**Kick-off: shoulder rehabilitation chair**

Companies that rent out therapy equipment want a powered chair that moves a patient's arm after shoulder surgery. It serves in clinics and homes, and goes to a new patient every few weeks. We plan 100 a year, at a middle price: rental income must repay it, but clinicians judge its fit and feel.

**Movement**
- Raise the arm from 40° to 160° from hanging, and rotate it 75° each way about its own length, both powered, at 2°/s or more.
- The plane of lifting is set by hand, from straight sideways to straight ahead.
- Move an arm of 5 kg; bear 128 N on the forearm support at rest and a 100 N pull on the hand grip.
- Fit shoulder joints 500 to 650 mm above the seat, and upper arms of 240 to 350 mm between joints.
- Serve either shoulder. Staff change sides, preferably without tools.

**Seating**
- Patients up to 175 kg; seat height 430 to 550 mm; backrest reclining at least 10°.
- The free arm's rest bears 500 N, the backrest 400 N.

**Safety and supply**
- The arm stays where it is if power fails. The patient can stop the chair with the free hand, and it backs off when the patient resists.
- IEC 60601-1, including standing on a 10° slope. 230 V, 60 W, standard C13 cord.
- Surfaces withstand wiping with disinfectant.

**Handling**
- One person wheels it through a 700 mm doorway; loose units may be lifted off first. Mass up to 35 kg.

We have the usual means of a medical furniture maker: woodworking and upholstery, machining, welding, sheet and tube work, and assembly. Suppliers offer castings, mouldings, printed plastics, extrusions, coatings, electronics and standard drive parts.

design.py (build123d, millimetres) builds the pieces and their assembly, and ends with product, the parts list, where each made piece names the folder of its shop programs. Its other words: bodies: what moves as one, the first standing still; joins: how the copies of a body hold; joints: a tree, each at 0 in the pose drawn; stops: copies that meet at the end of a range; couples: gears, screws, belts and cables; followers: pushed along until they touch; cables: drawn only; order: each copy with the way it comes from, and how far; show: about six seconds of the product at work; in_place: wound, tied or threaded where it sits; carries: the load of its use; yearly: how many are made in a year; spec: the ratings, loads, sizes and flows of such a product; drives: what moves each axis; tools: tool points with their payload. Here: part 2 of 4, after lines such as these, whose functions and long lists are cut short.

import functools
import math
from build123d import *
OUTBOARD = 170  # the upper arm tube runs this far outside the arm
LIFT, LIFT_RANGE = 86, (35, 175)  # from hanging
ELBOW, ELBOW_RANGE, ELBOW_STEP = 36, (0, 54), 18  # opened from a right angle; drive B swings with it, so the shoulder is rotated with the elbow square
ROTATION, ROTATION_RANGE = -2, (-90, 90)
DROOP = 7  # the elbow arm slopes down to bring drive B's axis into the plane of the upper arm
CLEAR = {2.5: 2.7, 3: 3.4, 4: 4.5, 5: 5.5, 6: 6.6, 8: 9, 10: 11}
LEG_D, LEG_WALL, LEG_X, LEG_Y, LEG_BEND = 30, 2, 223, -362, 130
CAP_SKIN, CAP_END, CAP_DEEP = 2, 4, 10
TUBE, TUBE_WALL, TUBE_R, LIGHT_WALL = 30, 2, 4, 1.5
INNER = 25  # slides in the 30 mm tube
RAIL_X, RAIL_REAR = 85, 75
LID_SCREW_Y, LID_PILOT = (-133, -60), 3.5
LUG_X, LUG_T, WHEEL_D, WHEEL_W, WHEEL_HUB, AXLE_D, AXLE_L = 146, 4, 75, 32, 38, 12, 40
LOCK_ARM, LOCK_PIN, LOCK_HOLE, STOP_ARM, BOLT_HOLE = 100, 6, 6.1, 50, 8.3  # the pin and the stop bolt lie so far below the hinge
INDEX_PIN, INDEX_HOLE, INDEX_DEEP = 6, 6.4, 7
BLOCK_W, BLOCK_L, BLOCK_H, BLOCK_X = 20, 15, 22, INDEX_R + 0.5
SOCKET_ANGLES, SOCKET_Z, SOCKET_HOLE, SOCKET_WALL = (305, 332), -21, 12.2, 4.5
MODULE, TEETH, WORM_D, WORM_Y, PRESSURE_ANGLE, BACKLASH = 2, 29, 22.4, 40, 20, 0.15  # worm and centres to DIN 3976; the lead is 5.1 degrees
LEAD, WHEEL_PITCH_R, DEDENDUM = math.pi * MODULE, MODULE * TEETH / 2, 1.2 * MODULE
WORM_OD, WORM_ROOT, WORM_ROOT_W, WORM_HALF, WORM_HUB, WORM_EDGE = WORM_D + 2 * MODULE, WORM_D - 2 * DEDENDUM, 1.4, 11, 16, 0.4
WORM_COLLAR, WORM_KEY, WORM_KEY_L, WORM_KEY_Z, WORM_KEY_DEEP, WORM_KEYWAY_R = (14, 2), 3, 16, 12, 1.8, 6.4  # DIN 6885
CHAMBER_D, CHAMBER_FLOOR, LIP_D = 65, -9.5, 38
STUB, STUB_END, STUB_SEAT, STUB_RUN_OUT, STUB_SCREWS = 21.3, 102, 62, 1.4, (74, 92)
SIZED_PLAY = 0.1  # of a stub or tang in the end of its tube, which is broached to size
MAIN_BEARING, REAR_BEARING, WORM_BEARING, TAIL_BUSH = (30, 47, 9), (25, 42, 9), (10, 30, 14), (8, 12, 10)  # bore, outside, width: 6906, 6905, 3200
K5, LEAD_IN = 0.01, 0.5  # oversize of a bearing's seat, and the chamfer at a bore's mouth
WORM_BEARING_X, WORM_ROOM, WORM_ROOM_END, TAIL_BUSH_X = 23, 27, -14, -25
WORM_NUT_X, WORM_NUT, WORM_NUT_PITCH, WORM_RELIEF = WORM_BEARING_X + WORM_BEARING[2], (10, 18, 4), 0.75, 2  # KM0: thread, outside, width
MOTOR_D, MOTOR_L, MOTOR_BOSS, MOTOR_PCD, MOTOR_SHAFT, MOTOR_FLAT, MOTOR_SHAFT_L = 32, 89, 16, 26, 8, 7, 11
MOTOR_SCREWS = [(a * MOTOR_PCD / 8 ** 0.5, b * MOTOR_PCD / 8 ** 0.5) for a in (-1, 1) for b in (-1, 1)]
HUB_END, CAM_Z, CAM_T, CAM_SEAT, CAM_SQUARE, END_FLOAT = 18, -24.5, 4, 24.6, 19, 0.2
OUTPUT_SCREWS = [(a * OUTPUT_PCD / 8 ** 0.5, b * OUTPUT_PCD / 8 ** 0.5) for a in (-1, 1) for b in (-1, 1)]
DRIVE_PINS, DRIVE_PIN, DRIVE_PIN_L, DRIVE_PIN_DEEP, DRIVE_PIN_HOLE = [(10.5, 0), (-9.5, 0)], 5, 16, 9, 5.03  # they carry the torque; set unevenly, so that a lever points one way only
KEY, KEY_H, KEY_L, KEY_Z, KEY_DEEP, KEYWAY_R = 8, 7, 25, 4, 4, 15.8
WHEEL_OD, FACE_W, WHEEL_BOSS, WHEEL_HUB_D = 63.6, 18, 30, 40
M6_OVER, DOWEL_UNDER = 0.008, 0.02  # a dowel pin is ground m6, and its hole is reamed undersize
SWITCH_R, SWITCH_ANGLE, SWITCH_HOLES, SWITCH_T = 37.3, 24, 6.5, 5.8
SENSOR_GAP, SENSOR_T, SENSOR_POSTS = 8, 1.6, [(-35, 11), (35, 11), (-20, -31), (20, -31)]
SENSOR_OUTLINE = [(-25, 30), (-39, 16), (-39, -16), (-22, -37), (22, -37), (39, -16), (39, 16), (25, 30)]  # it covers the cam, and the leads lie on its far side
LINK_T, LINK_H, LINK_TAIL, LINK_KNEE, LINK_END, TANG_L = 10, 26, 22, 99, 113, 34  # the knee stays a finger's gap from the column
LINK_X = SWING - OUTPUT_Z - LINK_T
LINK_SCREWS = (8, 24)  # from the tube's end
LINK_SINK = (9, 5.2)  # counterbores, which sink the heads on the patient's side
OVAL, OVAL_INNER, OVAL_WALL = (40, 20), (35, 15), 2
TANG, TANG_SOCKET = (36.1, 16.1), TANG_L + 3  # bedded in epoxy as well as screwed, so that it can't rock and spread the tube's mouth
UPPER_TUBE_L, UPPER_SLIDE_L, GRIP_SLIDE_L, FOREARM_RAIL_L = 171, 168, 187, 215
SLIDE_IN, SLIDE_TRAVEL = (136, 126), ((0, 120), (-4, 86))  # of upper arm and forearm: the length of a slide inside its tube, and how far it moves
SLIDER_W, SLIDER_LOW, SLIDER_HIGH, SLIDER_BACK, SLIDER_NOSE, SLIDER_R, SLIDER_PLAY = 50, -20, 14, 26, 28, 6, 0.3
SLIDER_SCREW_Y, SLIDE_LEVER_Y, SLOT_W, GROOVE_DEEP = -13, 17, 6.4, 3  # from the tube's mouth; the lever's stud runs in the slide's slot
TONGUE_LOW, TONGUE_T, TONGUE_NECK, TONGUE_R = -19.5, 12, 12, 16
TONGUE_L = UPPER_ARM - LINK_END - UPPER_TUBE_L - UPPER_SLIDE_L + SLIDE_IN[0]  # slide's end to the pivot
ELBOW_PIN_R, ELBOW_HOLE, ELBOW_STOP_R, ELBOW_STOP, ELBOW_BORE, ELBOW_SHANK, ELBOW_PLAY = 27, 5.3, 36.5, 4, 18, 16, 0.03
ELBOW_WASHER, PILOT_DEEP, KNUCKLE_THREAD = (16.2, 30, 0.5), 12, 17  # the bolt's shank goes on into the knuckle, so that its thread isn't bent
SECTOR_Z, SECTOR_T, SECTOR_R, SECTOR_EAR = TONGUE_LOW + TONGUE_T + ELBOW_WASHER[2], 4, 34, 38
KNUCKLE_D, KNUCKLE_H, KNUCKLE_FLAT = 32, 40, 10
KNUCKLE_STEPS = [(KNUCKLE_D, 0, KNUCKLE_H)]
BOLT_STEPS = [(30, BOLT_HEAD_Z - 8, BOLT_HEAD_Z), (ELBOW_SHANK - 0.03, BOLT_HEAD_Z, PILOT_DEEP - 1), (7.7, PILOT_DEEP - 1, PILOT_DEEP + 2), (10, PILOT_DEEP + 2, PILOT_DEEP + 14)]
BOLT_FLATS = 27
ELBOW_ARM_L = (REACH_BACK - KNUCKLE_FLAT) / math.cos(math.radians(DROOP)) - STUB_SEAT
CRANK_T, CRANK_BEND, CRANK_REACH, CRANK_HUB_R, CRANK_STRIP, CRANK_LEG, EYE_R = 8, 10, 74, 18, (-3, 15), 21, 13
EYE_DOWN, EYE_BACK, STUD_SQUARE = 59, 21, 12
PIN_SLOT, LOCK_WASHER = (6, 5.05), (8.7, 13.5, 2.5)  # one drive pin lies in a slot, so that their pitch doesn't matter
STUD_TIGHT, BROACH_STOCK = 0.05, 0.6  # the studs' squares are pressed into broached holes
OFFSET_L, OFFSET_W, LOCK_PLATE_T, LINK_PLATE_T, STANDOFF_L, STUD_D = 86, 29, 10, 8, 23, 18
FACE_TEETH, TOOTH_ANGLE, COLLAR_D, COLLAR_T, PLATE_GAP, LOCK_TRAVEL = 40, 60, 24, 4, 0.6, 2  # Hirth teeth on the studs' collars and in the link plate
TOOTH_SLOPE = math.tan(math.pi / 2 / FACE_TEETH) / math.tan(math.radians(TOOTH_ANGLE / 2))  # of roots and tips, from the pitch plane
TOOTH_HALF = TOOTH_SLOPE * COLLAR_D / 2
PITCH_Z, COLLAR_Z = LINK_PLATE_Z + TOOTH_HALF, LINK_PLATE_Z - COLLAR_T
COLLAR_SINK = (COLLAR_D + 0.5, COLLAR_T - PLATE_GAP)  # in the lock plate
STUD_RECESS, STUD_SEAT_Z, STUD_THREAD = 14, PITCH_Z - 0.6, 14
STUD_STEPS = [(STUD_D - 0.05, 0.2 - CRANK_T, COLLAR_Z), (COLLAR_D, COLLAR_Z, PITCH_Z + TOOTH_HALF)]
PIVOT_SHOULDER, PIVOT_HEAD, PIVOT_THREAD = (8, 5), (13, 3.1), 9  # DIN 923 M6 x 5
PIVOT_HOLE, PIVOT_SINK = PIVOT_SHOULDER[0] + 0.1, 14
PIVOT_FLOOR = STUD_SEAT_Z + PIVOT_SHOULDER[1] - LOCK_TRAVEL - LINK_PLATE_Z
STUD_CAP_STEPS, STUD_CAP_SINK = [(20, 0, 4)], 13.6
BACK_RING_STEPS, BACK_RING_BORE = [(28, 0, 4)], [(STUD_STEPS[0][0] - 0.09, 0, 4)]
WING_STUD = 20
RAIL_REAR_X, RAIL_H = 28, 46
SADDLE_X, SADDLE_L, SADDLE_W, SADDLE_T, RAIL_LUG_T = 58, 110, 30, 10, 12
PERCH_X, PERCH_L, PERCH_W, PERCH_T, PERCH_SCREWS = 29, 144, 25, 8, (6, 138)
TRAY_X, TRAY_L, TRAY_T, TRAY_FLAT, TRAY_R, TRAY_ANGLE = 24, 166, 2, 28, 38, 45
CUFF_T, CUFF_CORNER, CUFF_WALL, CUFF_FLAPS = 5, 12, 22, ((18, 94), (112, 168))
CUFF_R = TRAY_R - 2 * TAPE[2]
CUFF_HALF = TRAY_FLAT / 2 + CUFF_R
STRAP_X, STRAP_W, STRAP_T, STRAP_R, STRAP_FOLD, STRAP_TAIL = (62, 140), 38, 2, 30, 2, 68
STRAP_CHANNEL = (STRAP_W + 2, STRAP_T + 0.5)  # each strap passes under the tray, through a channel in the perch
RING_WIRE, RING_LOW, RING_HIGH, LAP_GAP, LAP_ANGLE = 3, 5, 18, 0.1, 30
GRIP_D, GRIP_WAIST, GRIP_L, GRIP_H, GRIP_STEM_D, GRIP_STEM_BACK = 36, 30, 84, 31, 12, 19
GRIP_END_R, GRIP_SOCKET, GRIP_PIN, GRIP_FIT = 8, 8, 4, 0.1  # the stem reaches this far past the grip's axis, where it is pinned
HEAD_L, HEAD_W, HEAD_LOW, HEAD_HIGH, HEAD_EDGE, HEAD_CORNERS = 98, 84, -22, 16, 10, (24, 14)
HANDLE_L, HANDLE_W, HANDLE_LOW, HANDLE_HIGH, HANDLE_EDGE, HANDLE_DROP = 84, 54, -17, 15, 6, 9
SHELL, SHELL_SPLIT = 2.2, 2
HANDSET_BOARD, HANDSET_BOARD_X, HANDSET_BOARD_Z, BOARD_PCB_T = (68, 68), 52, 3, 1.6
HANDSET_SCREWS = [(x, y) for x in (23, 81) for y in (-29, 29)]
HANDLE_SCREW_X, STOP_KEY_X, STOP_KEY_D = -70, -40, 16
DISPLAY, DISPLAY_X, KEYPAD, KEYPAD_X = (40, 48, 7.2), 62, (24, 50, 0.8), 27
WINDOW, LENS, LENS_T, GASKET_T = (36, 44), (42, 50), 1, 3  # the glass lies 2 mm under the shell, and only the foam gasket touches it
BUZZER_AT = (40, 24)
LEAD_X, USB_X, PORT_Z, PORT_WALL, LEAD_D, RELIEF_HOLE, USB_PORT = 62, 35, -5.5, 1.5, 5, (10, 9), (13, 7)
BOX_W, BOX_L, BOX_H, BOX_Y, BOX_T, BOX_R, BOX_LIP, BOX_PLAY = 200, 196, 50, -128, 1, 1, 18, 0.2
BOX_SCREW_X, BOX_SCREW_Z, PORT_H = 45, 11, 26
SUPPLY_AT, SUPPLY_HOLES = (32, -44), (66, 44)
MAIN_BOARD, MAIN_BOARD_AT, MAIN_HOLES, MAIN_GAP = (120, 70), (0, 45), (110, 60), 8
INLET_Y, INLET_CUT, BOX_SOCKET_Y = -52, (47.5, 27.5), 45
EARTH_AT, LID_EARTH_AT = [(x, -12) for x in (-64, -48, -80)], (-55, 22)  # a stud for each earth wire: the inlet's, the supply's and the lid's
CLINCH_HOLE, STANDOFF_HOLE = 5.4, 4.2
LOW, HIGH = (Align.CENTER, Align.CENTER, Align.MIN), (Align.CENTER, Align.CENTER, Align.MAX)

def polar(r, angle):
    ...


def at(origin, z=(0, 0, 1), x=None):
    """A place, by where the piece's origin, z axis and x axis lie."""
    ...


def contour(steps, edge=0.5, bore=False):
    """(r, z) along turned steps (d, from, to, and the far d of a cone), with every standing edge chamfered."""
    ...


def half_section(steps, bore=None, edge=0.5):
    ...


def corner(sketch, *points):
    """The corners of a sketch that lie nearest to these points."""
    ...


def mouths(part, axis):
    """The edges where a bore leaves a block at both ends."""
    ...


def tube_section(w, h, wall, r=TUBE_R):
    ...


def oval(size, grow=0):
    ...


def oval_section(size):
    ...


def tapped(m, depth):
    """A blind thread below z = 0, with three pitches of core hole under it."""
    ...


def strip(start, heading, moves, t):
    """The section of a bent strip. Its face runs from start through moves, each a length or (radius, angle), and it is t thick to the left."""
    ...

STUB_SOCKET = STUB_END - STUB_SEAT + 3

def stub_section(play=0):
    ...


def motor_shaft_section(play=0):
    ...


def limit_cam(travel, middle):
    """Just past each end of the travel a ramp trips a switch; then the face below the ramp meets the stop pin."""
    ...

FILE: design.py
def make_lift_cam():
    return limit_cam(LIFT_RANGE[1] - LIFT_RANGE[0], sum(LIFT_RANGE) / 2 - 90)


def make_rotation_cam():
    return limit_cam(ROTATION_RANGE[1] - ROTATION_RANGE[0], 90 + DROOP)


def make_sensor_board():
    with BuildPart() as board:
        with BuildSketch():
            Polygon(*SENSOR_OUTLINE, align=None)
            with Locations(*SENSOR_POSTS):
                Circle(CLEAR[2.5] / 2, mode=Mode.SUBTRACT)
        extrude(amount=SENSOR_T)
    return board.part


# ---------------------------------------------------------------- upper arm and elbow
def link_outline():
    inner, outer = LINK_X + LINK_T, OUTBOARD + OVAL[0] / 2
    with BuildSketch() as outline:
        Polygon((LINK_X, -LINK_TAIL), (inner, -LINK_TAIL), (inner, LINK_KNEE), (outer, LINK_KNEE), (outer, LINK_END), (LINK_X, LINK_END), align=None)
        fillet(corner(outline, (inner, LINK_KNEE)), 5.5)
        fillet(corner(outline, (LINK_X, LINK_END)), 10)
    return outline.sketch


def make_shoulder_link():  # x is the lift axis, y runs along the arm
    with BuildPart() as link:
        extrude(link_outline(), LINK_H / 2, both=True)
        fillet(link.edges().filter_by(Axis.X).group_by(Axis.Y)[0], 8)
        extrude(Plane.XZ.offset(-LINK_END) * Pos(OUTBOARD, 0) * oval(TANG), -TANG_L)
        chamfer(link.faces().sort_by(Axis.Y)[-1].edges(), LEAD_IN)
        with Locations(*[at((LINK_X, y, z), (-1, 0, 0)) for y, z in OUTPUT_SCREWS]):
            CounterBoreHole(CLEAR[5] / 2, LINK_SINK[0] / 2, LINK_SINK[1], LINK_T)
        with Locations(*[at((LINK_X, y, z), (-1, 0, 0)) for y, z in DRIVE_PINS]):
            Hole(DRIVE_PIN_HOLE / 2, LINK_T)
        with Locations(*[(OUTBOARD, LINK_END + y) for y in LINK_SCREWS]):
            Hole(4 / 2)
    return link.part


def outer_tube(length, screws=()):
    """Along z, with y up; the slide clamp's screw enters its underside."""
    with BuildPart() as tube:
        extrude(oval_section(OVAL), length)
        with Locations(at((0, 0, length + SLIDER_SCREW_Y), (0, -1, 0))):
            Cylinder(5.2 / 2, OVAL[1], align=LOW, mode=Mode.SUBTRACT)
        for z in screws:
            with Locations(at((0, 0, z), (0, 1, 0))):
                Cylinder(CLEAR[4] / 2, OVAL[1], align=LOW, mode=Mode.SUBTRACT)
    return tube.part


def make_upper_arm_tube():
    with BuildPart() as tube:
        add(outer_tube(UPPER_TUBE_L, LINK_SCREWS))
        extrude(oval(TANG, SIZED_PLAY), TANG_SOCKET, mode=Mode.SUBTRACT)
    return tube.part


def make_forearm_rail():
    return outer_tube(FOREARM_RAIL_L)


def stop_slot(k):
    """Of telescope k, seen from below: the lever's stud meets an end of it at each end of the travel."""
    shut, open_ = SLIDE_TRAVEL[k]
    with BuildSketch(Plane.XZ) as slot:
        with Locations((0, SLIDE_IN[k] + SLIDE_LEVER_Y - (shut + open_) / 2)):
            SlotOverall(open_ - shut + 6.1, SLOT_W, rotation=90)
    return slot.sketch


def make_upper_arm_slide():  # solid, and grooved on both faces, for it is turned over for the other arm
    with BuildPart() as slide:
        extrude(oval(OVAL_INNER), UPPER_SLIDE_L)
        for s in (-1, 1):
            extrude(Pos(0, s * OVAL_INNER[1] / 2, 0) * stop_slot(0), GROOVE_DEEP, both=True, mode=Mode.SUBTRACT)
    return slide.part


def make_grip_slide():
    with BuildPart() as slide:
        extrude(oval_section(OVAL_INNER), GRIP_SLIDE_L)
        extrude(stop_slot(1), OVAL_INNER[1], mode=Mode.SUBTRACT)
        with Locations(at((0, 0, GRIP_SLIDE_L - GRIP_STEM_BACK), (0, 1, 0))):
            Hole((GRIP_STEM_D + GRIP_FIT) / 2)
    return slide.part


def slider_outline():
    with BuildSketch(Plane.XZ) as outline:
        with Locations((0, (SLIDER_HIGH + SLIDER_LOW) / 2)):
            RectangleRounded(SLIDER_W, SLIDER_HIGH - SLIDER_LOW, SLIDER_R)
    return outline.sketch


def make_slide_clamp():  # y along the telescope from the outer tube's mouth
    with BuildPart() as clamp:
        extrude(slider_outline(), SLIDER_BACK)
        extrude(slider_outline(), -SLIDER_NOSE)
        extrude(Plane.XZ * oval(OVAL, SLIDER_PLAY), SLIDER_BACK, mode=Mode.SUBTRACT)
        extrude(Plane.XZ * oval(OVAL_INNER, SLIDER_PLAY), -SLIDER_NOSE, mode=Mode.SUBTRACT)
        chamfer(mouths(clamp, Axis.Y), LEAD_IN)
        for y, m in ((SLIDER_SCREW_Y, 5), (SLIDE_LEVER_Y, 6)):
            with Locations((0, y)):
                Cylinder(m / 2, -SLIDER_LOW, align=HIGH, mode=Mode.SUBTRACT)
    return clamp.part


def tongue_outline():
    half, back, tip = OVAL_INNER[0] / 2, -TONGUE_L, -ELBOW_STOP_R - 6
    with BuildSketch() as outline:
        Polygon((half, back), (half, TONGUE_R), (-half, TONGUE_R), (tip, 7), (tip, -7), (-half, -20), (-half, back), align=None)
        fillet(corner(outline, (half, TONGUE_R)), TONGUE_R)
        fillet(corner(outline, (-half, TONGUE_R), (-half, -20)), 12)
        fillet(corner(outline, (tip, 7), (tip, -7)), 6)
    return outline.sketch


def make_elbow_tongue():  # z is the elbow's axis
    with BuildPart() as tongue:
        extrude(Pos(0, 0, TONGUE_LOW) * tongue_outline(), TONGUE_T)
        with Locations((0, TONGUE_NECK / 2 - TONGUE_L, TONGUE_LOW)):
            Box(OVAL_INNER[0], TONGUE_NECK, OVAL_INNER[1] / 2 - TONGUE_LOW, align=LOW)
        for x, d in ((0, ELBOW_BORE), (-ELBOW_PIN_R, 10), (-ELBOW_STOP_R, ELBOW_STOP - DOWEL_UNDER)):
            with Locations((x, 0)):
                Hole(d / 2)
    return tongue.part


SECTOR_HOLES = [polar(ELBOW_PIN_R, 180 + e) for e in range(ELBOW_RANGE[0], ELBOW_RANGE[1] + 1, ELBOW_STEP)]


def sector_outline():
    first, last = 180 + ELBOW_RANGE[0], 180 + ELBOW_RANGE[1]
    with BuildSketch() as outline:
        Circle(SECTOR_R)
        Polygon((0, 0), polar(60, first - 12), polar(60, (first + last) / 2), polar(60, last + 12), align=None, mode=Mode.INTERSECT)
        for angle, s in ((first, -1), (last, 1)):  # ears that meet the stop pin
            with Locations(Rot(0, 0, angle) * Pos(SECTOR_EAR / 2, s * (ELBOW_STOP / 2 + 3))):
                RectangleRounded(SECTOR_EAR, 6, 1)
        Circle(KNUCKLE_D / 2)
        Circle(ELBOW_SHANK / 2 + 0.15, mode=Mode.SUBTRACT)
    return outline.sketch


def make_elbow_sector():
    with BuildPart() as sector:
        extrude(sector_outline(), SECTOR_T)
        with Locations(*SECTOR_HOLES):
            Hole(ELBOW_HOLE / 2)
    return sector.part


def make_elbow_knuckle():
    with BuildPart() as knuckle:
        revolve(half_section(KNUCKLE_STEPS, edge=1), Axis.Z)
        with Locations((-KNUCKLE_FLAT - 5, 0, 0)):
            Box(10, KNUCKLE_D, KNUCKLE_H, align=LOW, mode=Mode.SUBTRACT)
        Cylinder(ELBOW_SHANK / 2, PILOT_DEEP, align=LOW, mode=Mode.SUBTRACT)
        add(Rot(180, 0, 0) * tapped(10, PILOT_DEEP + KNUCKLE_THREAD), mode=Mode.SUBTRACT)
        with Locations(at((0, 0, PILOT_DEEP / 2), (1, 0, 0))):
            Cylinder(5 / 2, KNUCKLE_D, align=LOW, mode=Mode.SUBTRACT)
    return knuckle.part


def make_elbow_bolt():
    with BuildPart() as bolt:
        revolve(half_section(BOLT_STEPS), Axis.Z)
        with Locations(*[(0, s * (BOLT_FLATS / 2 + 2), BOLT_STEPS[0][1]) for s in (-1, 1)]):
            Box(BOLT_FLATS, 4, 6, align=LOW, mode=Mode.SUBTRACT)
    return bolt.part


def make_elbow_arm():  # z from drive B to the knuckle, x up
    with BuildPart() as arm:
        extrude(tube_section(INNER, INNER, TUBE_WALL), ELBOW_ARM_L + INNER)
        split(bisect_by=Plane(Pos(0, 0, ELBOW_ARM_L) * Rot(0, -DROOP, 0)), keep=Keep.BOTTOM)
        extrude(stub_section(SIZED_PLAY), STUB_SOCKET, mode=Mode.SUBTRACT)
        with Locations(*[at((0, 0, x - STUB_SEAT), (0, -1, 0)) for x in STUB_SCREWS]):
            Cylinder(CLEAR[6] / 2, INNER, align=LOW, mode=Mode.SUBTRACT)
    return arm.part


# ---------------------------------------------------------------- crank, offset link and forearm rest
CRANK_BEND_X = CRANK_REACH - CRANK_T - CRANK_BEND


def crank_web():
    with BuildSketch() as web:
        Circle(CRANK_HUB_R)
        Polygon((0, CRANK_STRIP[0]), (CRANK_BEND_X, CRANK_STRIP[0]), (CRANK_BEND_X, CRANK_STRIP[1]), (0, CRANK_STRIP[1]), align=None)
        fillet(corner(web, (CRANK_HUB_R, CRANK_STRIP[0])), 10)
        Circle(CLEAR[8] / 2, mode=Mode.SUBTRACT)
    return web.sketch


def crank_flange(square=STUD_SQUARE):
    """x runs from the web's underside back over the drum, y down to the eye."""
    near, far = EYE_BACK - CRANK_LEG / 2, EYE_BACK + CRANK_LEG / 2
    with BuildSketch() as flange:
        Polygon((CRANK_BEND, CRANK_STRIP[0]), (far, CRANK_STRIP[0]), (far, EYE_DOWN), (near, EYE_DOWN), (near, CRANK_STRIP[1]), (CRANK_BEND, CRANK_STRIP[1]), align=None)
        with Locations((EYE_BACK, EYE_DOWN)):
            Circle(EYE_R)
            Rectangle(square, square, mode=Mode.SUBTRACT)
    return flange.sketch


def pin_seats():
    """The slot and the hole for the drive pins."""
    return Pos(*DRIVE_PINS[0]) * oval(PIN_SLOT), Pos(*DRIVE_PINS[1]) * Circle(DRIVE_PIN_HOLE / 2, mode=Mode.PRIVATE)


def make_crank():
    seats = pin_seats()
    with BuildPart() as crank:
        extrude(crank_web(), CRANK_T)
        for seat in seats:  # with a lead-in on both faces
            extrude(seat, CRANK_T, mode=Mode.SUBTRACT)
        chamfer([edge for edge in mouths(crank, Axis.Z) if abs(edge.center().X) > CLEAR[8] / 2 + 1], LEAD_IN)
        extrude(Plane.XZ.offset(-CRANK_STRIP[1]) * strip((CRANK_BEND_X, 0), 0, [(CRANK_BEND, -90)], CRANK_T), CRANK_STRIP[1] - CRANK_STRIP[0], dir=(0, -1, 0))
        extrude(Plane((CRANK_REACH - CRANK_T, 0, 0), (0, 0, -1), (1, 0, 0)) * crank_flange(), CRANK_T)
    return crank.part


def tooth_groove(start, end):
    """A V groove along x from radius start to end, as a pointed cutter leaves it; z = 0 is the pitch plane."""
    high = 2.5 * TOOTH_HALF
    wide, root = high * math.tan(math.radians(TOOTH_ANGLE / 2)), lambda r: Vector(r, 0, -TOOTH_SLOPE * r)
    with BuildPart() as groove:
        with BuildSketch(Plane(root(start), (0, 1, 0), (1, 0, 0))):
            Polygon((0, 0), (wide, high), (-wide, high), align=None)
        extrude(amount=(root(end) - root(start)).length, dir=root(1).normalized())
        with BuildSketch(Plane(root(end), (0, 1, 0), (1, 0, 0))):
            Polygon((0, 0), (-wide, high), (0, high), align=None)
        revolve(axis=Axis(root(end), (0, 0, 1)), revolution_arc=180)
    return groove.part


STUD_GROOVE, PLATE_GROOVE = (STUD_RECESS / 2 - 1, COLLAR_D / 2 + 1), (PIVOT_HOLE / 2 - 1, COLLAR_D / 2 + 0.7)


def stud_square():
    with BuildSketch() as square:
        RectangleRounded(STUD_SQUARE + STUD_TIGHT, STUD_SQUARE + STUD_TIGHT, 1)
    return square.sketch


def make_link_stud():
    foot, groove = STUD_STEPS[0][1], tooth_groove(*STUD_GROOVE)
    with BuildPart() as stud:
        revolve(half_section(STUD_STEPS, edge=0), Axis.Z)
        with Locations((0, 0, STUD_SEAT_Z)):
            Cylinder(STUD_RECESS / 2, COLLAR_T, align=LOW, mode=Mode.SUBTRACT)
        with Locations((0, 0, PITCH_Z)), PolarLocations(0, FACE_TEETH):
            add(groove, mode=Mode.SUBTRACT)
        with BuildSketch():
            Circle(STUD_D)
            add(stud_square(), mode=Mode.SUBTRACT)
        extrude(amount=-CRANK_T, mode=Mode.SUBTRACT)
        chamfer(stud.faces().sort_by(Axis.Z)[0].edges(), LEAD_IN)
        with Locations(Pos(0, 0, STUD_SEAT_Z), at((0, 0, foot), (0, 0, -1))):
            add(tapped(6, STUD_THREAD), mode=Mode.SUBTRACT)
    return stud.part


def make_back_ring():  # pressed onto the stud, behind the lock plate
    with BuildPart() as ring:
        revolve(half_section(BACK_RING_STEPS, BACK_RING_BORE), Axis.Z)
    return ring.part


def make_stud_cap():
    with BuildPart() as cap:
        revolve(half_section(STUD_CAP_STEPS), Axis.Z)
        with Locations((0, 0, STUD_CAP_STEPS[0][2])):
            CounterSinkHole(CLEAR[6] / 2, STUD_CAP_SINK / 2, counter_sink_angle=90)
    return cap.part


OFFSET_ENDS = [(0, 0), (OFFSET_L, 0)]


def offset_outline():
    with BuildSketch() as outline:
        with Locations((OFFSET_L / 2, 0)):
            SlotCenterToCenter(OFFSET_L, OFFSET_W)
    return outline.sketch


def make_lock_plate():  # it turns on both studs, behind their collars
    with BuildPart() as plate:
        extrude(offset_outline(), LOCK_PLATE_T)
        with Locations(*[(x, y, LOCK_PLATE_T) for x, y in OFFSET_ENDS]):
            CounterBoreHole(STUD_D / 2, COLLAR_SINK[0] / 2, COLLAR_SINK[1])
        with Locations((OFFSET_L / 2, 0)):
            Hole(6 / 2)
    return plate.part


def make_link_plate():  # the wing knob draws its teeth into those of both studs, and so clamps their collars against the lock plate
    groove = tooth_groove(*PLATE_GROOVE)
    with BuildPart() as plate:
        extrude(offset_outline(), LINK_PLATE_T)
        with Locations(*[(x, y, LINK_PLATE_T) for x, y in OFFSET_ENDS]):
            CounterBoreHole(PIVOT_HOLE / 2, PIVOT_SINK / 2, LINK_PLATE_T - PIVOT_FLOOR)
        with Locations((OFFSET_L / 2, 0)):
            Hole(CLEAR[6] / 2)
        with Locations(*[at((x, y, TOOTH_HALF), (0, 0, -1), (1, 0, 0)) for x, y in OFFSET_ENDS]), PolarLocations(0, FACE_TEETH, 180 / FACE_TEETH):
            add(groove, mode=Mode.SUBTRACT)
    return plate.part


SADDLE_Z = RAIL_H - OVAL[1] / 2 - SADDLE_T


def lug_outline(square=STUD_SQUARE):
    with BuildSketch() as outline:
        with Locations((0, (SADDLE_Z - EYE_R) / 2)):
            Rectangle(2 * EYE_R, SADDLE_Z + EYE_R)
        fillet(outline.vertices().group_by(Axis.Y)[0], EYE_R - 1)
        Rectangle(square, square, mode=Mode.SUBTRACT)
    return outline.sketch


def make_rail_lug():
    with BuildPart() as lug:
        extrude(lug_outline(), RAIL_LUG_T)
    return lug.part


def make_rail_saddle():
    with BuildPart() as saddle:
        Box(SADDLE_W, SADDLE_T, SADDLE_L, align=LOW)
    return saddle.part


def make_tray_perch():
    with BuildPart() as perch:
        Box(PERCH_W, PERCH_T, PERCH_L, align=LOW)
        with Locations(*[(0, PERCH_T / 2, x - PERCH_X) for x in STRAP_X]):
            Box(PERCH_W, 2 * STRAP_CHANNEL[1], STRAP_CHANNEL[0], mode=Mode.SUBTRACT)
        with Locations(*[at((0, 0, z), (0, 1, 0)) for z in PERCH_SCREWS]):
            Hole(5 / 2)
    return perch.part


TRAY_SCREWS = [(PERCH_X - TRAY_X + x, 0) for x in PERCH_SCREWS]


def trough(r, angle, wall, t):
    """Across the forearm: a flat floor between two round sides of outer radius r."""
    side = Plane.YZ * strip((0, 0), 0, [TRAY_FLAT / 2, (r, angle)] + [wall] * bool(wall), t)
    return side + mirror(side, Plane.XZ, mode=Mode.PRIVATE)


def make_forearm_tray():
    section = trough(TRAY_R + TRAY_T, TRAY_ANGLE, 0, TRAY_T)
    with BuildPart() as tray:
        extrude(section, TRAY_L, dir=(1, 0, 0))
        with Locations(*TRAY_SCREWS):
            Hole(CLEAR[5] / 2)
    return tray.part


def cuff_flaps():
    """One side wall above the round part: x along the forearm, y up."""
    with BuildSketch() as flaps:
        with Locations(((CUFF_FLAPS[0][0] + CUFF_FLAPS[1][1]) / 2, 0)):
            Rectangle(CUFF_FLAPS[1][1] - CUFF_FLAPS[0][0], 4, align=(Align.CENTER, Align.MIN))
        for start, end in CUFF_FLAPS:
            with Locations(((start + end) / 2, 0)):
                Rectangle(end - start, CUFF_WALL, align=(Align.CENTER, Align.MIN))
        fillet(flaps.vertices().group_by(Axis.Y)[-1], CUFF_CORNER)
    return flaps.sketch


def make_cuff():
    section = Pos(CUFF_FLAPS[0][0], 0, 0) * trough(CUFF_R, 90, 0, CUFF_T)
    with BuildPart() as cuff:
        extrude(section, CUFF_FLAPS[1][1] - CUFF_FLAPS[0][0], dir=(1, 0, 0))
        for y in (CUFF_HALF, CUFF_T - CUFF_HALF):
            extrude(Pos(0, y, CUFF_R) * (Plane.XZ * cuff_flaps()), CUFF_T)
    return cuff.part


RING_Y = -CUFF_HALF - STRAP_T - STRAP_FOLD
STRAP_UNDER, STRAP_OVER = TRAY_R + TRAY_T + STRAP_T, STRAP_R + STRAP_T  # outer radii, round the tray and over the arm


def strap_moves():
    """From the free end of the lap round the ring to the tray's floor, and from there to the tail."""
    (cos, sin), (lap_cos, lap_sin), rest = polar(1, TRAY_ANGLE), polar(1, LAP_ANGLE), 90 - TRAY_ANGLE
    tuck = (CUFF_R + STRAP_T - STRAP_UNDER * sin - STRAP_T * cos) / (1 - sin)  # from the tray's edge in to the cuff
    wall, kink = (STRAP_UNDER - tuck) * cos - STRAP_T * sin, 2 * STRAP_FOLD + STRAP_T
    slope = (2 * STRAP_FOLD - LAP_GAP - kink * (1 - lap_cos)) / lap_sin  # of the lap, out to the ring
    lap = [(STRAP_UNDER + LAP_GAP, -TRAY_ANGLE), STRAP_T, (tuck + LAP_GAP, -rest), wall + RING_LOW - kink * lap_sin - slope * lap_cos - STRAP_T,
           (STRAP_FOLD + STRAP_T, LAP_ANGLE), slope, (STRAP_FOLD, -LAP_ANGLE), STRAP_T, (STRAP_FOLD, -180)]
    side = [(STRAP_UNDER, TRAY_ANGLE), STRAP_T, (tuck, rest)]
    over = [wall + CUFF_WALL, (STRAP_OVER, 90), 2 * (CUFF_HALF - STRAP_R), (STRAP_OVER, 90), CUFF_WALL - RING_HIGH]
    tail = [(STRAP_FOLD, -180), CUFF_WALL - RING_HIGH, (STRAP_OVER + LAP_GAP, -90), STRAP_TAIL]
    return [*lap, RING_LOW + wall, *side[::-1]], [TRAY_FLAT, *side, *over, *tail]


def make_strap():  # folded round the ring and box-stitched to itself over 60 mm; then under the tray, over the arm, through the ring and back on itself
    before, after = strap_moves()
    with BuildPart() as strap:
        extrude(Plane.YZ * strip((-TRAY_FLAT / 2, -STRAP_UNDER - LAP_GAP), 180, before + after, STRAP_T), STRAP_W / 2, dir=(1, 0, 0), both=True)
    return strap.part


def make_grip_stem():
    with BuildPart() as stem:
        with BuildSketch(Plane.XY.offset(-OVAL_INNER[1] / 2)):
            Circle(GRIP_STEM_D / 2)
        extrude(amount=OVAL_INNER[1] / 2 + GRIP_H + GRIP_SOCKET)
        with Locations(at((0, 0, GRIP_H), (0, 1, 0))):
            Hole(GRIP_PIN / 2)
    return stem.part


def grip_section():
    half = GRIP_L / 2
    with BuildSketch(Plane.XZ) as section:
        with BuildLine():
            Polyline((GRIP_WAIST / 2, half), (0, half), (0, -half), (GRIP_WAIST / 2, -half))
            ThreePointArc((GRIP_WAIST / 2, -half), (GRIP_D / 2, 0), (GRIP_WAIST / 2, half))
        make_face()
        fillet(corner(section, (GRIP_WAIST / 2, half), (GRIP_WAIST / 2, -half)), GRIP_END_R)
    return section.sketch


def make_hand_grip():
    with BuildPart() as grip:
        revolve(grip_section(), Axis.Z)
        with Locations(at((GRIP_SOCKET + 0.5, 0, 0), (1, 0, 0))):
            Cylinder((GRIP_STEM_D + GRIP_FIT) / 2, GRIP_D, align=HIGH, mode=Mode.SUBTRACT)
        with Locations(Rot(90, 0, 0)):
            Hole(GRIP_PIN / 2)
    return grip.part

# ---------------------------------------------------------------- hand controller
HANDLE = Pos(0, 0, SHELL_SPLIT) * Rot(0, -HANDLE_DROP, 0) * Pos(0, 0, -SHELL_SPLIT)


@functools.cache
def handset_body(inset):
    with BuildPart() as handle:
        with BuildSketch(Plane.XY.offset(HANDLE_LOW + inset)):
            with Locations((inset - HANDLE_L, 0)):
                RectangleRounded(HANDLE_L + 20, HANDLE_W - 2 * inset, 10 - inset, align=(Align.MIN, Align.CENTER))
        extrude(amount=HANDLE_HIGH - HANDLE_LOW - 2 * inset)
        fillet(handle.faces().filter_by(Plane.XY).edges(), HANDLE_EDGE - inset)
        split(bisect_by=Plane(HANDLE.inverse() * Pos(0, 0, HEAD_HIGH - 0.6 - inset)), keep=Keep.BOTTOM)
    with BuildPart() as body:
        with BuildSketch(Plane.XY.offset(HEAD_LOW + inset)) as plan:
            with Locations((HEAD_L / 2, 0)):
                Rectangle(HEAD_L - 2 * inset, HEAD_W - 2 * inset)
            fillet(plan.vertices().group_by(Axis.X)[0], HEAD_CORNERS[0] - inset)
            fillet(plan.vertices().group_by(Axis.X)[-1], HEAD_CORNERS[1] - inset)
        extrude(amount=HEAD_HIGH - HEAD_LOW - 2 * inset)
        fillet(body.faces().filter_by(Plane.XY).edges(), HEAD_EDGE - inset)
        add(HANDLE * handle.part)
    return body.part


def above_seam(lift=0):
    drop = 120 * math.tan(math.radians(HANDLE_DROP))
    with BuildPart() as room:
        with BuildSketch(Plane.XZ):
            with Locations((0, SHELL_SPLIT + lift)):
                Polygon((-120, -drop), (0, 0), (120, 0), (120, 60), (-120, 60), align=None)
        extrude(amount=HEAD_W, both=True)
    return room.part


def handset_lip(play):
    """The rim's inner half, which stands up from the back shell into the face shell."""
    with BuildPart() as lip:
        add(handset_body(SHELL / 2 + play))
        add(above_seam(1.6 - play), mode=Mode.SUBTRACT)
    return lip.part


HANDLE_SCREW = Pos((HANDLE * Pos(HANDLE_SCREW_X, 0, SHELL_SPLIT)).position)
BOARD_TOP = HANDSET_BOARD_Z + BOARD_PCB_T


def make_handset_face():
    with BuildPart() as face:
        add(handset_body(0))
        add(above_seam(), mode=Mode.INTERSECT)
        add(handset_lip(-0.1), mode=Mode.SUBTRACT)
        add(handset_body(SHELL), mode=Mode.SUBTRACT)
        for place, height in [(Pos(x, y, BOARD_TOP), HEAD_HIGH - 1.2 - BOARD_TOP) for x, y in HANDSET_SCREWS] + [(HANDLE_SCREW, 11.6)]:
            with Locations(place):
                Cylinder(3.3, height, align=LOW)
                Cylinder(1.15, height - 1, align=LOW, mode=Mode.SUBTRACT)
        with Locations((DISPLAY_X, 0, HEAD_HIGH)):
            Box(*WINDOW, 3 * SHELL, mode=Mode.SUBTRACT)
            Box(LENS[0] + 0.6, LENS[1] + 0.6, 2 * LENS_T, mode=Mode.SUBTRACT)
        with Locations((KEYPAD_X, 0, HEAD_HIGH)):
            Box(KEYPAD[0] + 0.6, KEYPAD[1] + 0.6, 2 * KEYPAD[2], mode=Mode.SUBTRACT)
            Box(3, 14, 3 * SHELL, mode=Mode.SUBTRACT)  # for the keypad's tail
        with Locations(HANDLE * Pos(STOP_KEY_X, 0, HANDLE_HIGH)):
            Cylinder(STOP_KEY_D / 2 + 0.15, 3 * SHELL, mode=Mode.SUBTRACT)
    return face.part


def make_display_lens():
    with BuildPart() as lens:
        with BuildSketch():
            RectangleRounded(*LENS, 1)
        extrude(amount=LENS_T)
    return lens.part


def make_display_gasket():  # drawn at its free thickness
    with BuildPart() as gasket:
        with BuildSketch():
            Rectangle(*LENS)
            Rectangle(*WINDOW, mode=Mode.SUBTRACT)
        extrude(amount=GASKET_T)
    return gasket.part


HANDSET_SEATS = [Pos(x, y, HANDSET_BOARD_Z - 5.5) for x, y in HANDSET_SCREWS] + [HANDLE_SCREW * Pos(0, 0, -6)]


def make_handset_back():
    with BuildPart() as back:
        add(handset_body(0))
        add(above_seam(), mode=Mode.SUBTRACT)
        add(handset_lip(0.1))
        add(handset_body(SHELL), mode=Mode.SUBTRACT)
        for place, height in [(Pos(x, y, HANDSET_BOARD_Z), HANDSET_BOARD_Z - HEAD_LOW - 1.5) for x, y in HANDSET_SCREWS] + [(HANDLE_SCREW, 17.8)]:
            with Locations(place):
                Cylinder(4.5, height, align=HIGH)
                Cylinder(1.6, height, align=HIGH, mode=Mode.SUBTRACT)
        with Locations(*HANDSET_SEATS):
            Cylinder(3.1, 30, align=HIGH, mode=Mode.SUBTRACT)
        with Locations(at((BUZZER_AT[0], HEAD_W / 2, PORT_Z), (0, 1, 0), (1, 0, 0))), GridLocations(5, 5, 5, 2):  # sound holes
            Cylinder(1.25, 3 * SHELL, mode=Mode.SUBTRACT)
        with BuildSketch(Plane.XZ.offset(HEAD_W / 2)):
            with Locations(((LEAD_X + USB_X) / 2, PORT_Z)):
                RectangleRounded(LEAD_X - USB_X + 19, 12.4, 3)
        extrude(amount=PORT_WALL - SHELL, mode=Mode.SUBTRACT)
        with BuildSketch(Plane.XZ.offset(HEAD_W / 2)):
            with Locations((LEAD_X, PORT_Z)):
                Circle(RELIEF_HOLE[0] / 2)
                Rectangle(*RELIEF_HOLE, mode=Mode.INTERSECT)
            with Locations((USB_X, PORT_Z)):
                Rectangle(*USB_PORT)
        extrude(amount=-2 * SHELL, mode=Mode.SUBTRACT)
    return back.part


HANDSET_HOLES = [(x - HANDSET_BOARD_X, y) for x, y in HANDSET_SCREWS]


def bare_board(size, holes):
    with BuildPart() as board:
        with BuildSketch():
            Rectangle(*size)
            with Locations(*holes):
                Circle(3.2 / 2, mode=Mode.SUBTRACT)
        extrude(amount=BOARD_PCB_T)
    return board.part


def make_handset_board():
    return bare_board(HANDSET_BOARD, HANDSET_HOLES)


# ---------------------------------------------------------------- control box
def grid(size, centre=(0, 0)):
    return [(centre[0] + a * size[0] / 2, centre[1] + b * size[1] / 2) for a in (-1, 1) for b in (-1, 1)]


def make_main_board():
    return bare_board(MAIN_BOARD, grid(MAIN_HOLES))


BOX_CORNER = BOX_R + BOX_T
TRAY_HALF_L, TRAY_WALL_H = BOX_L / 2 - BOX_T - BOX_PLAY, BOX_H - BOX_T - 0.5
LID_SCREWS = [(s * RAIL_X, y - BOX_Y) for s in (-1, 1) for y in LID_SCREW_Y]


def lid_top():
    with BuildSketch() as top:
        Rectangle(BOX_W, BOX_L - 2 * BOX_CORNER)
        with Locations(*LID_SCREWS):
            Circle(CLEAR[4] / 2, mode=Mode.SUBTRACT)
        with Locations(LID_EARTH_AT):
            Circle(4 / 2, mode=Mode.SUBTRACT)
    return top.sketch


def lid_wall():  # y is the height above the box's underside
    with BuildSketch() as wall:
        Rectangle(BOX_W, BOX_H - BOX_CORNER, align=(Align.CENTER, Align.MIN))
        with Locations(*[(s * BOX_SCREW_X, BOX_SCREW_Z) for s in (-1, 1)]):
            Circle(CLEAR[4] / 2, mode=Mode.SUBTRACT)
        with Locations((0, 32)):
            with GridLocations(8, 1, 12, 1):
                SlotOverall(14, 2.5, rotation=90, mode=Mode.SUBTRACT)
    return wall.sketch


def make_box_lid():
    with BuildPart() as lid:
        extrude(Pos(0, 0, BOX_H - BOX_T) * lid_top(), BOX_T)
        for turn in (Rot(0, 0, 0), Rot(0, 0, 180)):
            extrude(turn * (Plane.YZ * strip((BOX_L / 2 - BOX_CORNER, BOX_H - BOX_T), 0, [(BOX_R, -90)], BOX_T)), BOX_W / 2, both=True)
            extrude(turn * (Plane.XZ.offset(BOX_L / 2 - BOX_T) * lid_wall()), BOX_T)
    return lid.part


TRAY_FLOOR = (BOX_W - 2 * BOX_CORNER, 2 * (TRAY_HALF_L - BOX_CORNER))
TRAY_LIP_W, TRAY_WALL_W = 2 * BOX_SCREW_X + 30, TRAY_FLOOR[1]


def tray_floor():
    with BuildSketch() as floor:
        Rectangle(*TRAY_FLOOR)
        for points, d in ((grid(SUPPLY_HOLES, SUPPLY_AT), CLEAR[3]), (grid(MAIN_HOLES, MAIN_BOARD_AT), STANDOFF_HOLE), (EARTH_AT, 4)):
            with Locations(*points):
                Circle(d / 2, mode=Mode.SUBTRACT)
        with Locations(MAIN_BOARD_AT):
            with GridLocations(8, 1, 10, 1):
                SlotOverall(36, 2.5, rotation=90, mode=Mode.SUBTRACT)
    return floor.sketch


def tray_lip():
    with BuildSketch() as lip:
        with Locations((0, BOX_CORNER)):
            Rectangle(TRAY_LIP_W, BOX_LIP - BOX_CORNER, align=(Align.CENTER, Align.MIN))
        with Locations(*[(s * BOX_SCREW_X, BOX_SCREW_Z) for s in (-1, 1)]):
            Circle(CLINCH_HOLE / 2, mode=Mode.SUBTRACT)
    return lip.sketch


def tray_wall(with_inlet):  # x is the box's y
    with BuildSketch() as wall:
        with Locations((0, BOX_CORNER)):
            Rectangle(TRAY_WALL_W, TRAY_WALL_H - BOX_CORNER, align=(Align.CENTER, Align.MIN))
        with Locations((BOX_SOCKET_Y, PORT_H)):
            Circle(SOCKET_HOLE / 2, mode=Mode.SUBTRACT)
        if with_inlet:
            with Locations((INLET_Y, PORT_H)):
                RectangleRounded(*INLET_CUT, 1.5, mode=Mode.SUBTRACT)
    return wall.sketch


def make_box_tray():
    with BuildPart() as tray:
        extrude(tray_floor(), BOX_T)
        for turn in (Rot(0, 0, 0), Rot(0, 0, 180)):
            extrude(turn * (Plane.YZ * strip((TRAY_FLOOR[1] / 2, 0), 0, [(BOX_CORNER, 90)], BOX_T)), TRAY_LIP_W / 2, both=True)
            extrude(turn * (Plane.XZ.offset(TRAY_HALF_L - BOX_T) * tray_lip()), BOX_T)
            extrude(turn * (Plane.XZ * strip((TRAY_FLOOR[0] / 2, 0), 0, [(BOX_CORNER, 90)], BOX_T)), TRAY_WALL_W / 2, both=True)
        extrude(Plane.YZ.offset(-BOX_W / 2) * tray_wall(True), BOX_T)
        extrude(Plane.YZ.offset(BOX_W / 2 - BOX_T) * tray_wall(False), BOX_T)
    return tray.part


# ---------------------------------------------------------------- bought parts
CAP_HEAD = {2: (3.8, 2, 1.5), 3: (5.5, 3, 2.5), 4: (7, 4, 3), 5: (8.5, 5, 4), 8: (13, 8, 6)}  # across, high, key
BUTTON_HEAD = {2.5: (4.7, 1.4, 1.5), 2.9: (5.5, 2.4, 2), 3: (5.7, 1.65, 2), 4: (7.6, 2.2, 2.5), 4.2: (8, 3.1, 2.5), 5: (9.5, 2.75, 3), 6: (10.5, 3.3, 4), 8: (14, 4.4, 5)}
LOCK_NUT = {4: (7, 3.2, 5), 6: (10, 5.2, 7), 8: (13, 6.8, 9.2), 10: (16, 8.4, 11.4)}  # across flats, hexagon, over all
PLUNGER, ELBOW_PLUNGER = (12, BLOCK_L, 14, INDEX_PIN, 18, 20), (10, TONGUE_T, 13, 5, 12, 14)  # thread, its length, hexagon, pin and travel, knob, its length
PLUNGER_HEX, LEVER_L, LEVER_HUB, LEVER_H = 5, 45, 14, 20
SOCKET_FLANGE, SOCKET_TAIL, SOCKET_THREAD, SOCKET_DEEP, PLUG_L = 2, 11, 9, 6, 32
SUPPLY, INLET_DEEP, INLET_FLANGE, INLET_SOCKET_X, ROCKER_X, CORD_PLUG_L = (91, 61, 33), 26, 3, -13.5, 14, 52
EARTH_WASHER = (4.3, 8, 0.5)
SWITCH_ROOT, SWITCH_FREE = (-5.4, 5.3, SWITCH_T / 2), 16  # of the limit switch's lever, and its angle at rest
STOP_KEY_DEEP, STOP_KEY_TRAVEL, WIPER_T, PLUG_DEEP, PLUG_HEAD, LOCK_PIN_L = 14, 1.5, 1.2, 10, 3, 57


def hexagon(af):
    with BuildSketch() as section:
        RegularPolygon(af / 2, 6, major_radius=False)
    return section.sketch


def turned(steps, bore=None, edge=0):
    with BuildPart() as part:
        revolve(half_section(steps, bore, edge), Axis.Z)
    return part.part


def make_ring(bore, outside, width):
    return turned([(outside, 0, width)], [(bore, 0, width)])


def make_flanged_bush(bore, outside, length, flange, t):
    return turned([(outside, t - length, 0), (flange, 0, t)], [(bore, t - length, t)])


def make_dowel(d, length):
    return turned([(d, 0, length)], edge=d / 10)


def make_cap_screw(m, length):
    across, high, key = CAP_HEAD[m]
    with BuildPart() as screw:
        add(turned([(m, -length, 0), (across, 0, high)], edge=m / 20))
        extrude(Pos(0, 0, high) * hexagon(key), -0.55 * high, mode=Mode.SUBTRACT)
    return screw.part


def make_button_screw(m, length):
    across, high, key = BUTTON_HEAD[m]
    with BuildPart() as screw:
        with BuildSketch(Plane.XZ):
            with BuildLine():
                Polyline((0.7 * key, high), (0, high), (0, -length), (0.4 * m, -length), (m / 2, 0.1 * m - length), (m / 2, 0), (across / 2, 0), (across / 2, 0.15 * high))
                RadiusArc((0.7 * key, high), (across / 2, 0.15 * high), 0.6 * across)
            make_face()
        revolve(axis=Axis.Z)
        extrude(Pos(0, 0, high) * hexagon(key), -0.6 * high, mode=Mode.SUBTRACT)
    return screw.part


def make_countersunk_screw(m, length):
    with BuildPart() as screw:
        add(turned([(m, -length, -0.62 * m), (m, -0.62 * m, 0, 2.24 * m)]))
        extrude(hexagon(2 * m / 3), -0.37 * m, mode=Mode.SUBTRACT)
    return screw.part


def make_lock_nut(m):
    af, body, high = LOCK_NUT[m]
    with BuildPart() as nut:
        extrude(hexagon(af), body)
        Cylinder(0.46 * af, high, align=LOW)
        Hole(m / 2)
    return nut.part


def make_panel_nut(m, af):
    with BuildPart() as nut:
        extrude(hexagon(af), 2.5)
        Hole(m / 2)
    return nut.part


def make_ball_lock_pin():  # with its balls and button pressed in
    with BuildPart() as pin:
        with BuildSketch(Plane.XY.offset(2)):
            SlotOverall(32, 12)
        extrude(amount=13)
        fillet(pin.faces().filter_by(Plane.XY).edges(), 1.5)
        add(turned([(LOCK_PIN, -LOCK_PIN_L, 0), (10, 0, 3), (6, 3, 16)], edge=0.5))
    return pin.part


def make_axle():
    with BuildPart() as axle:
        add(turned([(10, -16, -3), (7.9, -3, 0), (AXLE_D - 0.03, 0, AXLE_L), (18, AXLE_L, AXLE_L + 8)], edge=0.4))
        extrude(Pos(0, 0, AXLE_L + 8) * hexagon(6), -5, mode=Mode.SUBTRACT)
    return axle.part


def make_wheel_centre():
    side = (WHEEL_HUB - WHEEL_W) / 2
    with BuildPart() as centre:
        add(turned([(30, 0, side), (WHEEL_D - 16, side, side + WHEEL_W), (30, side + WHEEL_W, WHEEL_HUB)], [(AXLE_D + 0.2, 0, WHEEL_HUB)]))
        with Locations((0, 0, side), (0, 0, side + WHEEL_W - 14)):
            add(make_ring(30, WHEEL_D - 23, 14), mode=Mode.SUBTRACT)
    return centre.part


def make_wheel_tread():
    with BuildPart() as tread:
        add(Pos(0, 0, (WHEEL_HUB - WHEEL_W) / 2) * make_ring(WHEEL_D - 16, WHEEL_D, WHEEL_W))
        fillet(tread.edges().filter_by(GeomType.CIRCLE).group_by(SortBy.RADIUS)[-1], 6)
    return tread.part


def make_foot_cap():
    with BuildPart() as cap:
        add(turned([(LEG_D + 2 * CAP_SKIN, -CAP_DEEP, CAP_END)]))
        fillet(cap.edges().group_by(Axis.Z)[-1], CAP_SKIN)
        Cylinder(LEG_D / 2 - 0.04, CAP_DEEP, align=HIGH, mode=Mode.SUBTRACT)
    return cap.part


def make_tube_plug(w, h, wall, r=TUBE_R):
    def outline(inset):
        with BuildSketch() as section:
            if 2 * r < h:
                RectangleRounded(w - 2 * inset, h - 2 * inset, max(r - inset, 0.5))
            else:
                SlotOverall(w - 2 * inset, h - 2 * inset)
        return section.sketch

    with BuildPart() as plug:
        extrude(outline(0), PLUG_HEAD)
        fillet(plug.faces().sort_by(Axis.Z)[-1].edges(), 1.5)
        extrude(outline(wall - 0.03), -PLUG_DEEP)
        extrude(outline(wall + 1.6), -PLUG_DEEP, mode=Mode.SUBTRACT)
    return plug.part


def make_board_insert():
    return turned([(10, -10.7, 0), (16, 0, 1.3)], [(6, -10.7, 1.3)])


def make_staple():
    with BuildPart() as staple:
        with Locations((0, 0, 0.65)):
            Box(12.8, 0.95, 8, align=HIGH)
        Box(11.5, 0.95, 8, align=HIGH, mode=Mode.SUBTRACT)
    return staple.part


def make_clamping_lever(m, stud):
    with BuildPart() as lever:
        for x, z, w, h in ((0, 14, 8.6, 7), (14, 17, 7.6, 6), (30, 23, 9, 6), (LEVER_L, 27, 9.6, 5.6)):
            with BuildSketch(Plane((x, 0, z), (0, 1, 0), (1, 0, 0))):
                Ellipse(w / 2, h / 2)
        loft()
        fillet(lever.edges().group_by(Axis.X)[-1], 1.4)
        add(turned([(m + 4, 0, 4), (LEVER_HUB, 4, LEVER_H, LEVER_HUB - 1.6)], edge=0.5))
        with Locations((0, 0, LEVER_H)):
            Cylinder(3.4, 1.5, align=HIGH, mode=Mode.SUBTRACT)
        Cylinder(m / 2, stud, align=HIGH)
    return lever.part


def make_wing_knob():
    with BuildPart() as knob:
        for z, long, wide in ((4, 19, 12), (11, 32, 11), (19, 34, 7)):
            with BuildSketch(Plane.XY.offset(z)):
                Ellipse(long / 2, wide / 2)
        loft()
        fillet(knob.edges().group_by(Axis.Z)[-1], 0.6)
        add(turned([(6, -WING_STUD, 0), (21, 0, 9, 18)], edge=0.5))
    return knob.part


def make_plunger_body(size):
    thread, length, af, pin = size[:4]
    with BuildPart() as body:
        Cylinder(thread / 2, length, align=HIGH)
        extrude(hexagon(af), PLUNGER_HEX)
        Hole(pin / 2 + 0.03)
    return body.part


def make_plunger_pin(size):
    length, pin, knob, high, foot = size[1], size[3], size[4], size[5], PLUNGER_HEX + 0.3
    with BuildPart() as plunger:
        add(turned([(pin, -length - pin, foot), (11, foot, foot + high - 5), (knob, foot + high - 5, foot + high)]))
        fillet(plunger.edges().filter_by(GeomType.CIRCLE).group_by(Axis.Z)[-1], 2.5)
        chamfer(plunger.edges().group_by(Axis.Z)[0], 0.4)
    return plunger.part


def make_key(length, width, height):
    with BuildPart() as key:
        extrude(oval((length, width)), height)
    return key.part


def make_worm():  # one right-hand start; the groove crosses the x axis at z = 0
    outer = WORM_OD / 2 + 0.3
    wide = WORM_ROOT_W / 2 + (outer - WORM_ROOT / 2) * math.tan(math.radians(PRESSURE_ANGLE))
    with BuildPart() as groove:
        with BuildLine():
            Helix(LEAD, LEAD, WORM_D / 2)
        with BuildSketch(Plane.XZ):
            Polygon((WORM_ROOT / 2, -WORM_ROOT_W / 2), (outer, -wide), (outer, wide), (WORM_ROOT / 2, WORM_ROOT_W / 2), align=None)
        sweep(is_frenet=True)
    with BuildPart() as worm:
        add(turned([(WORM_OD, -WORM_HALF, WORM_HALF), (WORM_HUB, WORM_HALF, WORM_BEARING_X)], [(WORM_BEARING[0] + 0.03, -WORM_HALF, WORM_BEARING_X)], WORM_EDGE))
        for turn in range(-3, 3):
            with Locations((0, 0, turn * LEAD)):
                add(groove.part, mode=Mode.SUBTRACT)
        Box(WORM_KEYWAY_R, WORM_KEY + 0.03, 2 * WORM_BEARING_X, align=(Align.MIN, Align.CENTER, Align.CENTER), mode=Mode.SUBTRACT)
    return worm.part


def wheel_gap(z):
    """The gap that the worm's thread sweeps out of its wheel, z from the wheel's middle plane."""
    def flank(r, side):
        angles = []
        for swing in (k / 10 for k in range(-300, 301)):
            y, x = polar(r, swing)
            height = math.hypot(WORM_Y - y, z) - WORM_D / 2
            half = LEAD / 4 + BACKLASH / 2 - height * math.tan(math.radians(PRESSURE_ANGLE))
            if height <= DEDENDUM:
                angles.append(side * (swing + math.degrees((LEAD * math.atan2(z, WORM_Y - y) / math.tau + side * half - x) / WHEEL_PITCH_R)))
        return polar(r, side * max(angles))

    root, tip = WORM_Y - math.sqrt((WORM_D / 2 + DEDENDUM) ** 2 - z ** 2) + 0.1, WHEEL_OD / 2 + 0.2
    with BuildSketch(Plane.XY.offset(z)) as gap:
        with BuildLine():
            low, high = (Spline(*[flank(root + (tip - root) * k / 5, side) for k in range(6)]) for side in (-1, 1))
            Line(low @ 0, high @ 0)
            Line(low @ 1, high @ 1)
        make_face()
    return gap.sketch


def make_worm_wheel():  # throated, with its first tooth on the x axis
    half = FACE_W / 2
    sections = [wheel_gap((half + 0.2) * k / 3) for k in range(-3, 4)]
    with BuildPart() as gap:
        loft(sections)
    with BuildPart() as wheel:
        with BuildSketch(Plane.XZ):
            outside = contour([(WHEEL_BOSS, CHAMBER_FLOOR, -half), (WHEEL_OD, -half, half), (WHEEL_HUB_D, half, HUB_END)], 0)
            Polygon(*outside, *contour([(REAR_BEARING[0] + 0.03, CHAMBER_FLOOR, HUB_END)], bore=True)[::-1], align=None)
            with Locations((WORM_Y, 0)):
                Circle(WORM_D / 2 - MODULE, mode=Mode.SUBTRACT)
        revolve(axis=Axis.Z)
        with PolarLocations(0, TEETH, 180 / TEETH):
            add(gap.part, mode=Mode.SUBTRACT)
        Box(KEYWAY_R, KEY + 0.04, 2 * HUB_END, align=(Align.MIN, Align.CENTER, Align.CENTER), mode=Mode.SUBTRACT)
    return wheel.part


def make_bearing_nut():
    with BuildPart() as nut:
        add(make_ring(*WORM_NUT))
        with PolarLocations(WORM_NUT[1] / 2, 4):
            Box(4, 3, WORM_NUT[2], align=LOW, mode=Mode.SUBTRACT)
    return nut.part


def make_shoulder_screw():
    (d, length), (across, high) = PIVOT_SHOULDER, PIVOT_HEAD
    with BuildPart() as screw:
        add(turned([(6, -PIVOT_THREAD, -1.5), (4.4, -1.5, 0), (d, 0, length), (across, length, length + high)]))
        chamfer(screw.edges().group_by(Axis.Z)[-1], 0.5)
        with Locations((0, 0, length + high)):
            Box(across, 1.6, 1.6, align=HIGH, mode=Mode.SUBTRACT)
    return screw.part


def make_set_screw(m, length):
    with BuildPart() as screw:
        add(turned([(m, -length, 0)], edge=0.15 * m))
        extrude(hexagon(m / 2), -0.6 * m, mode=Mode.SUBTRACT)
    return screw.part


def make_gear_motor():  # gearbox, motor and encoder behind the face at z = 0
    with BuildPart() as motor:
        add(turned([(MOTOR_BOSS, -2, 0), (MOTOR_D, 0, 40), (MOTOR_D - 1, 40, MOTOR_L - 9), (MOTOR_D - 4, MOTOR_L - 9, MOTOR_L)], edge=0.5))
        with Locations((0, 0, -2)):
            Cylinder(MOTOR_SHAFT / 2 + 0.03, 12, align=LOW, mode=Mode.SUBTRACT)
        with Locations(*MOTOR_SCREWS):
            Cylinder(3 / 2, 5.5, align=LOW, mode=Mode.SUBTRACT)
    return motor.part


def make_motor_shaft():
    with BuildPart() as shaft:
        extrude(motor_shaft_section(), -MOTOR_SHAFT_L)
        with Locations((0, 0, -2)):
            Cylinder(MOTOR_SHAFT / 2, 11.9, align=LOW)
    return shaft.part


def make_limit_switch():
    with BuildPart() as switch:
        with Locations((0, 1.75, 0)):
            Box(12.8, 6.5, SWITCH_T, align=LOW)
        with Locations(SWITCH_ROOT):
            Box(2, 2, SWITCH_T)
            Box(3, 3, 3.3, mode=Mode.SUBTRACT)
            Hole(0.43)
        with Locations(*[(x, -3.25, SWITCH_T / 2) for x in (-5.08, 0, 5.08)]):
            Box(0.5, 3.5, 1.2)
        with Locations((-SWITCH_HOLES / 2, 0), (SWITCH_HOLES / 2, 0)):
            Hole(2.1 / 2)
    return switch.part


def make_switch_lever():
    with BuildPart() as lever:
        Cylinder(0.4, SWITCH_T)
        extrude(strip((0, -0.15), 0, [9.55, (0.65, 90), 0.3, (1, -180)], 0.3), 1.6, both=True)
    return lever.part


def make_sensor_post():
    with BuildPart() as post:
        extrude(hexagon(5), SENSOR_GAP)
        Cylinder(2.5 / 2, 6, align=HIGH)
        with Locations((0, 0, SENSOR_GAP)):
            Cylinder(2.5 / 2, 5, align=HIGH, mode=Mode.SUBTRACT)
    return post.part


def make_socket():
    with BuildPart() as socket:
        add(turned([(9, -SOCKET_TAIL, -8), (12, -8, 0), (15, 0, SOCKET_FLANGE)]))
        with Locations((0, 0, SOCKET_FLANGE)):
            Cylinder(SOCKET_THREAD / 2, SOCKET_DEEP + 1, align=HIGH, mode=Mode.SUBTRACT)
    return socket.part


def make_cable_plug():
    return turned([(SOCKET_THREAD, -SOCKET_DEEP, 0), (12.4, 0, 8), (11.5, 8, 22), (10, 22, PLUG_L, 7.5)], edge=0.5)


def make_blanking_plug():
    barb, tip = -SOCKET_WALL - 0.05, -SOCKET_WALL - 3
    with BuildPart() as plug:
        add(turned([(SOCKET_HOLE - 1, tip, barb, SOCKET_HOLE + 0.8), (SOCKET_HOLE - 0.1, barb, 0), (15, 0, 1.2)]))
        Cylinder(SOCKET_HOLE / 2 - 1, -tip, align=HIGH, mode=Mode.SUBTRACT)
        for angle in (0, 90):
            Box(15, 2.5, -tip, rotation=(0, 0, angle), align=HIGH, mode=Mode.SUBTRACT)
    return plug.part


def make_strap_ring():
    with BuildPart() as ring:
        with BuildSketch(Plane.XZ, mode=Mode.PRIVATE) as middle:
            RectangleRounded(STRAP_W + RING_WIRE + 0.6, RING_HIGH - RING_LOW, 1.8)
        with BuildSketch(Plane.YZ):
            with Locations((0, (RING_HIGH - RING_LOW) / 2)):
                Circle(RING_WIRE / 2)
        sweep(path=middle.sketch.wire())
    return ring.part


def make_slab(size):
    with BuildPart() as slab:
        Box(*size, align=LOW)
    return slab.part


def barbs(width, panel, depth):
    """Two ramps that snap behind a panel, at the ends of a cut-out so wide."""
    with BuildSketch(Plane.XZ) as ramps:
        for s in (-1, 1):
            Polygon(*[(s * (width / 2 + x), -panel - z) for x, z in ((0, 0), (0.6, 0), (0, depth))][::s], align=None)
    return ramps.sketch


def make_usb_socket():
    with BuildPart() as socket:
        Box(USB_PORT[0] - 0.2, USB_PORT[1] - 0.2, 10, align=HIGH)
        Box(USB_PORT[0] + 2, USB_PORT[1] + 2, 0.6, align=LOW)
        extrude(barbs(USB_PORT[0] - 0.2, PORT_WALL + 0.1, 4), 1.5, both=True)
        Box(USB_PORT[0] - 3, USB_PORT[1] - 3, 14, mode=Mode.SUBTRACT)
    return socket.part


def make_strain_relief():  # its two halves grip the lead
    hole, flats = RELIEF_HOLE
    with BuildPart() as bush:
        add(turned([(hole - 1.8, -8.4, -PORT_WALL - 0.1, hole + 1), (hole - 0.2, -PORT_WALL - 0.1, 0)]))
        Box(2 * hole, flats - 0.2, 20, mode=Mode.INTERSECT)
        with BuildSketch():
            Circle(13 / 2)
            Rectangle(13, flats + 2.4, mode=Mode.INTERSECT)
        extrude(amount=5.6)
        fillet(bush.faces().sort_by(Axis.Z)[-1].edges(), 0.8)
        Box(2 * hole, 0.3, 9, align=HIGH, mode=Mode.SUBTRACT)
        Hole(LEAD_D / 2)
    return bush.part


def make_stop_key_body():
    with BuildPart() as body:
        add(turned([(STOP_KEY_D, -STOP_KEY_DEEP, 0), (STOP_KEY_D + 3, 0, 1.5)]))
        Cylinder(6.6, 8, mode=Mode.SUBTRACT)
    return body.part


def make_stop_key():
    return turned([(13, STOP_KEY_TRAVEL - 4, 3)], edge=0.8)
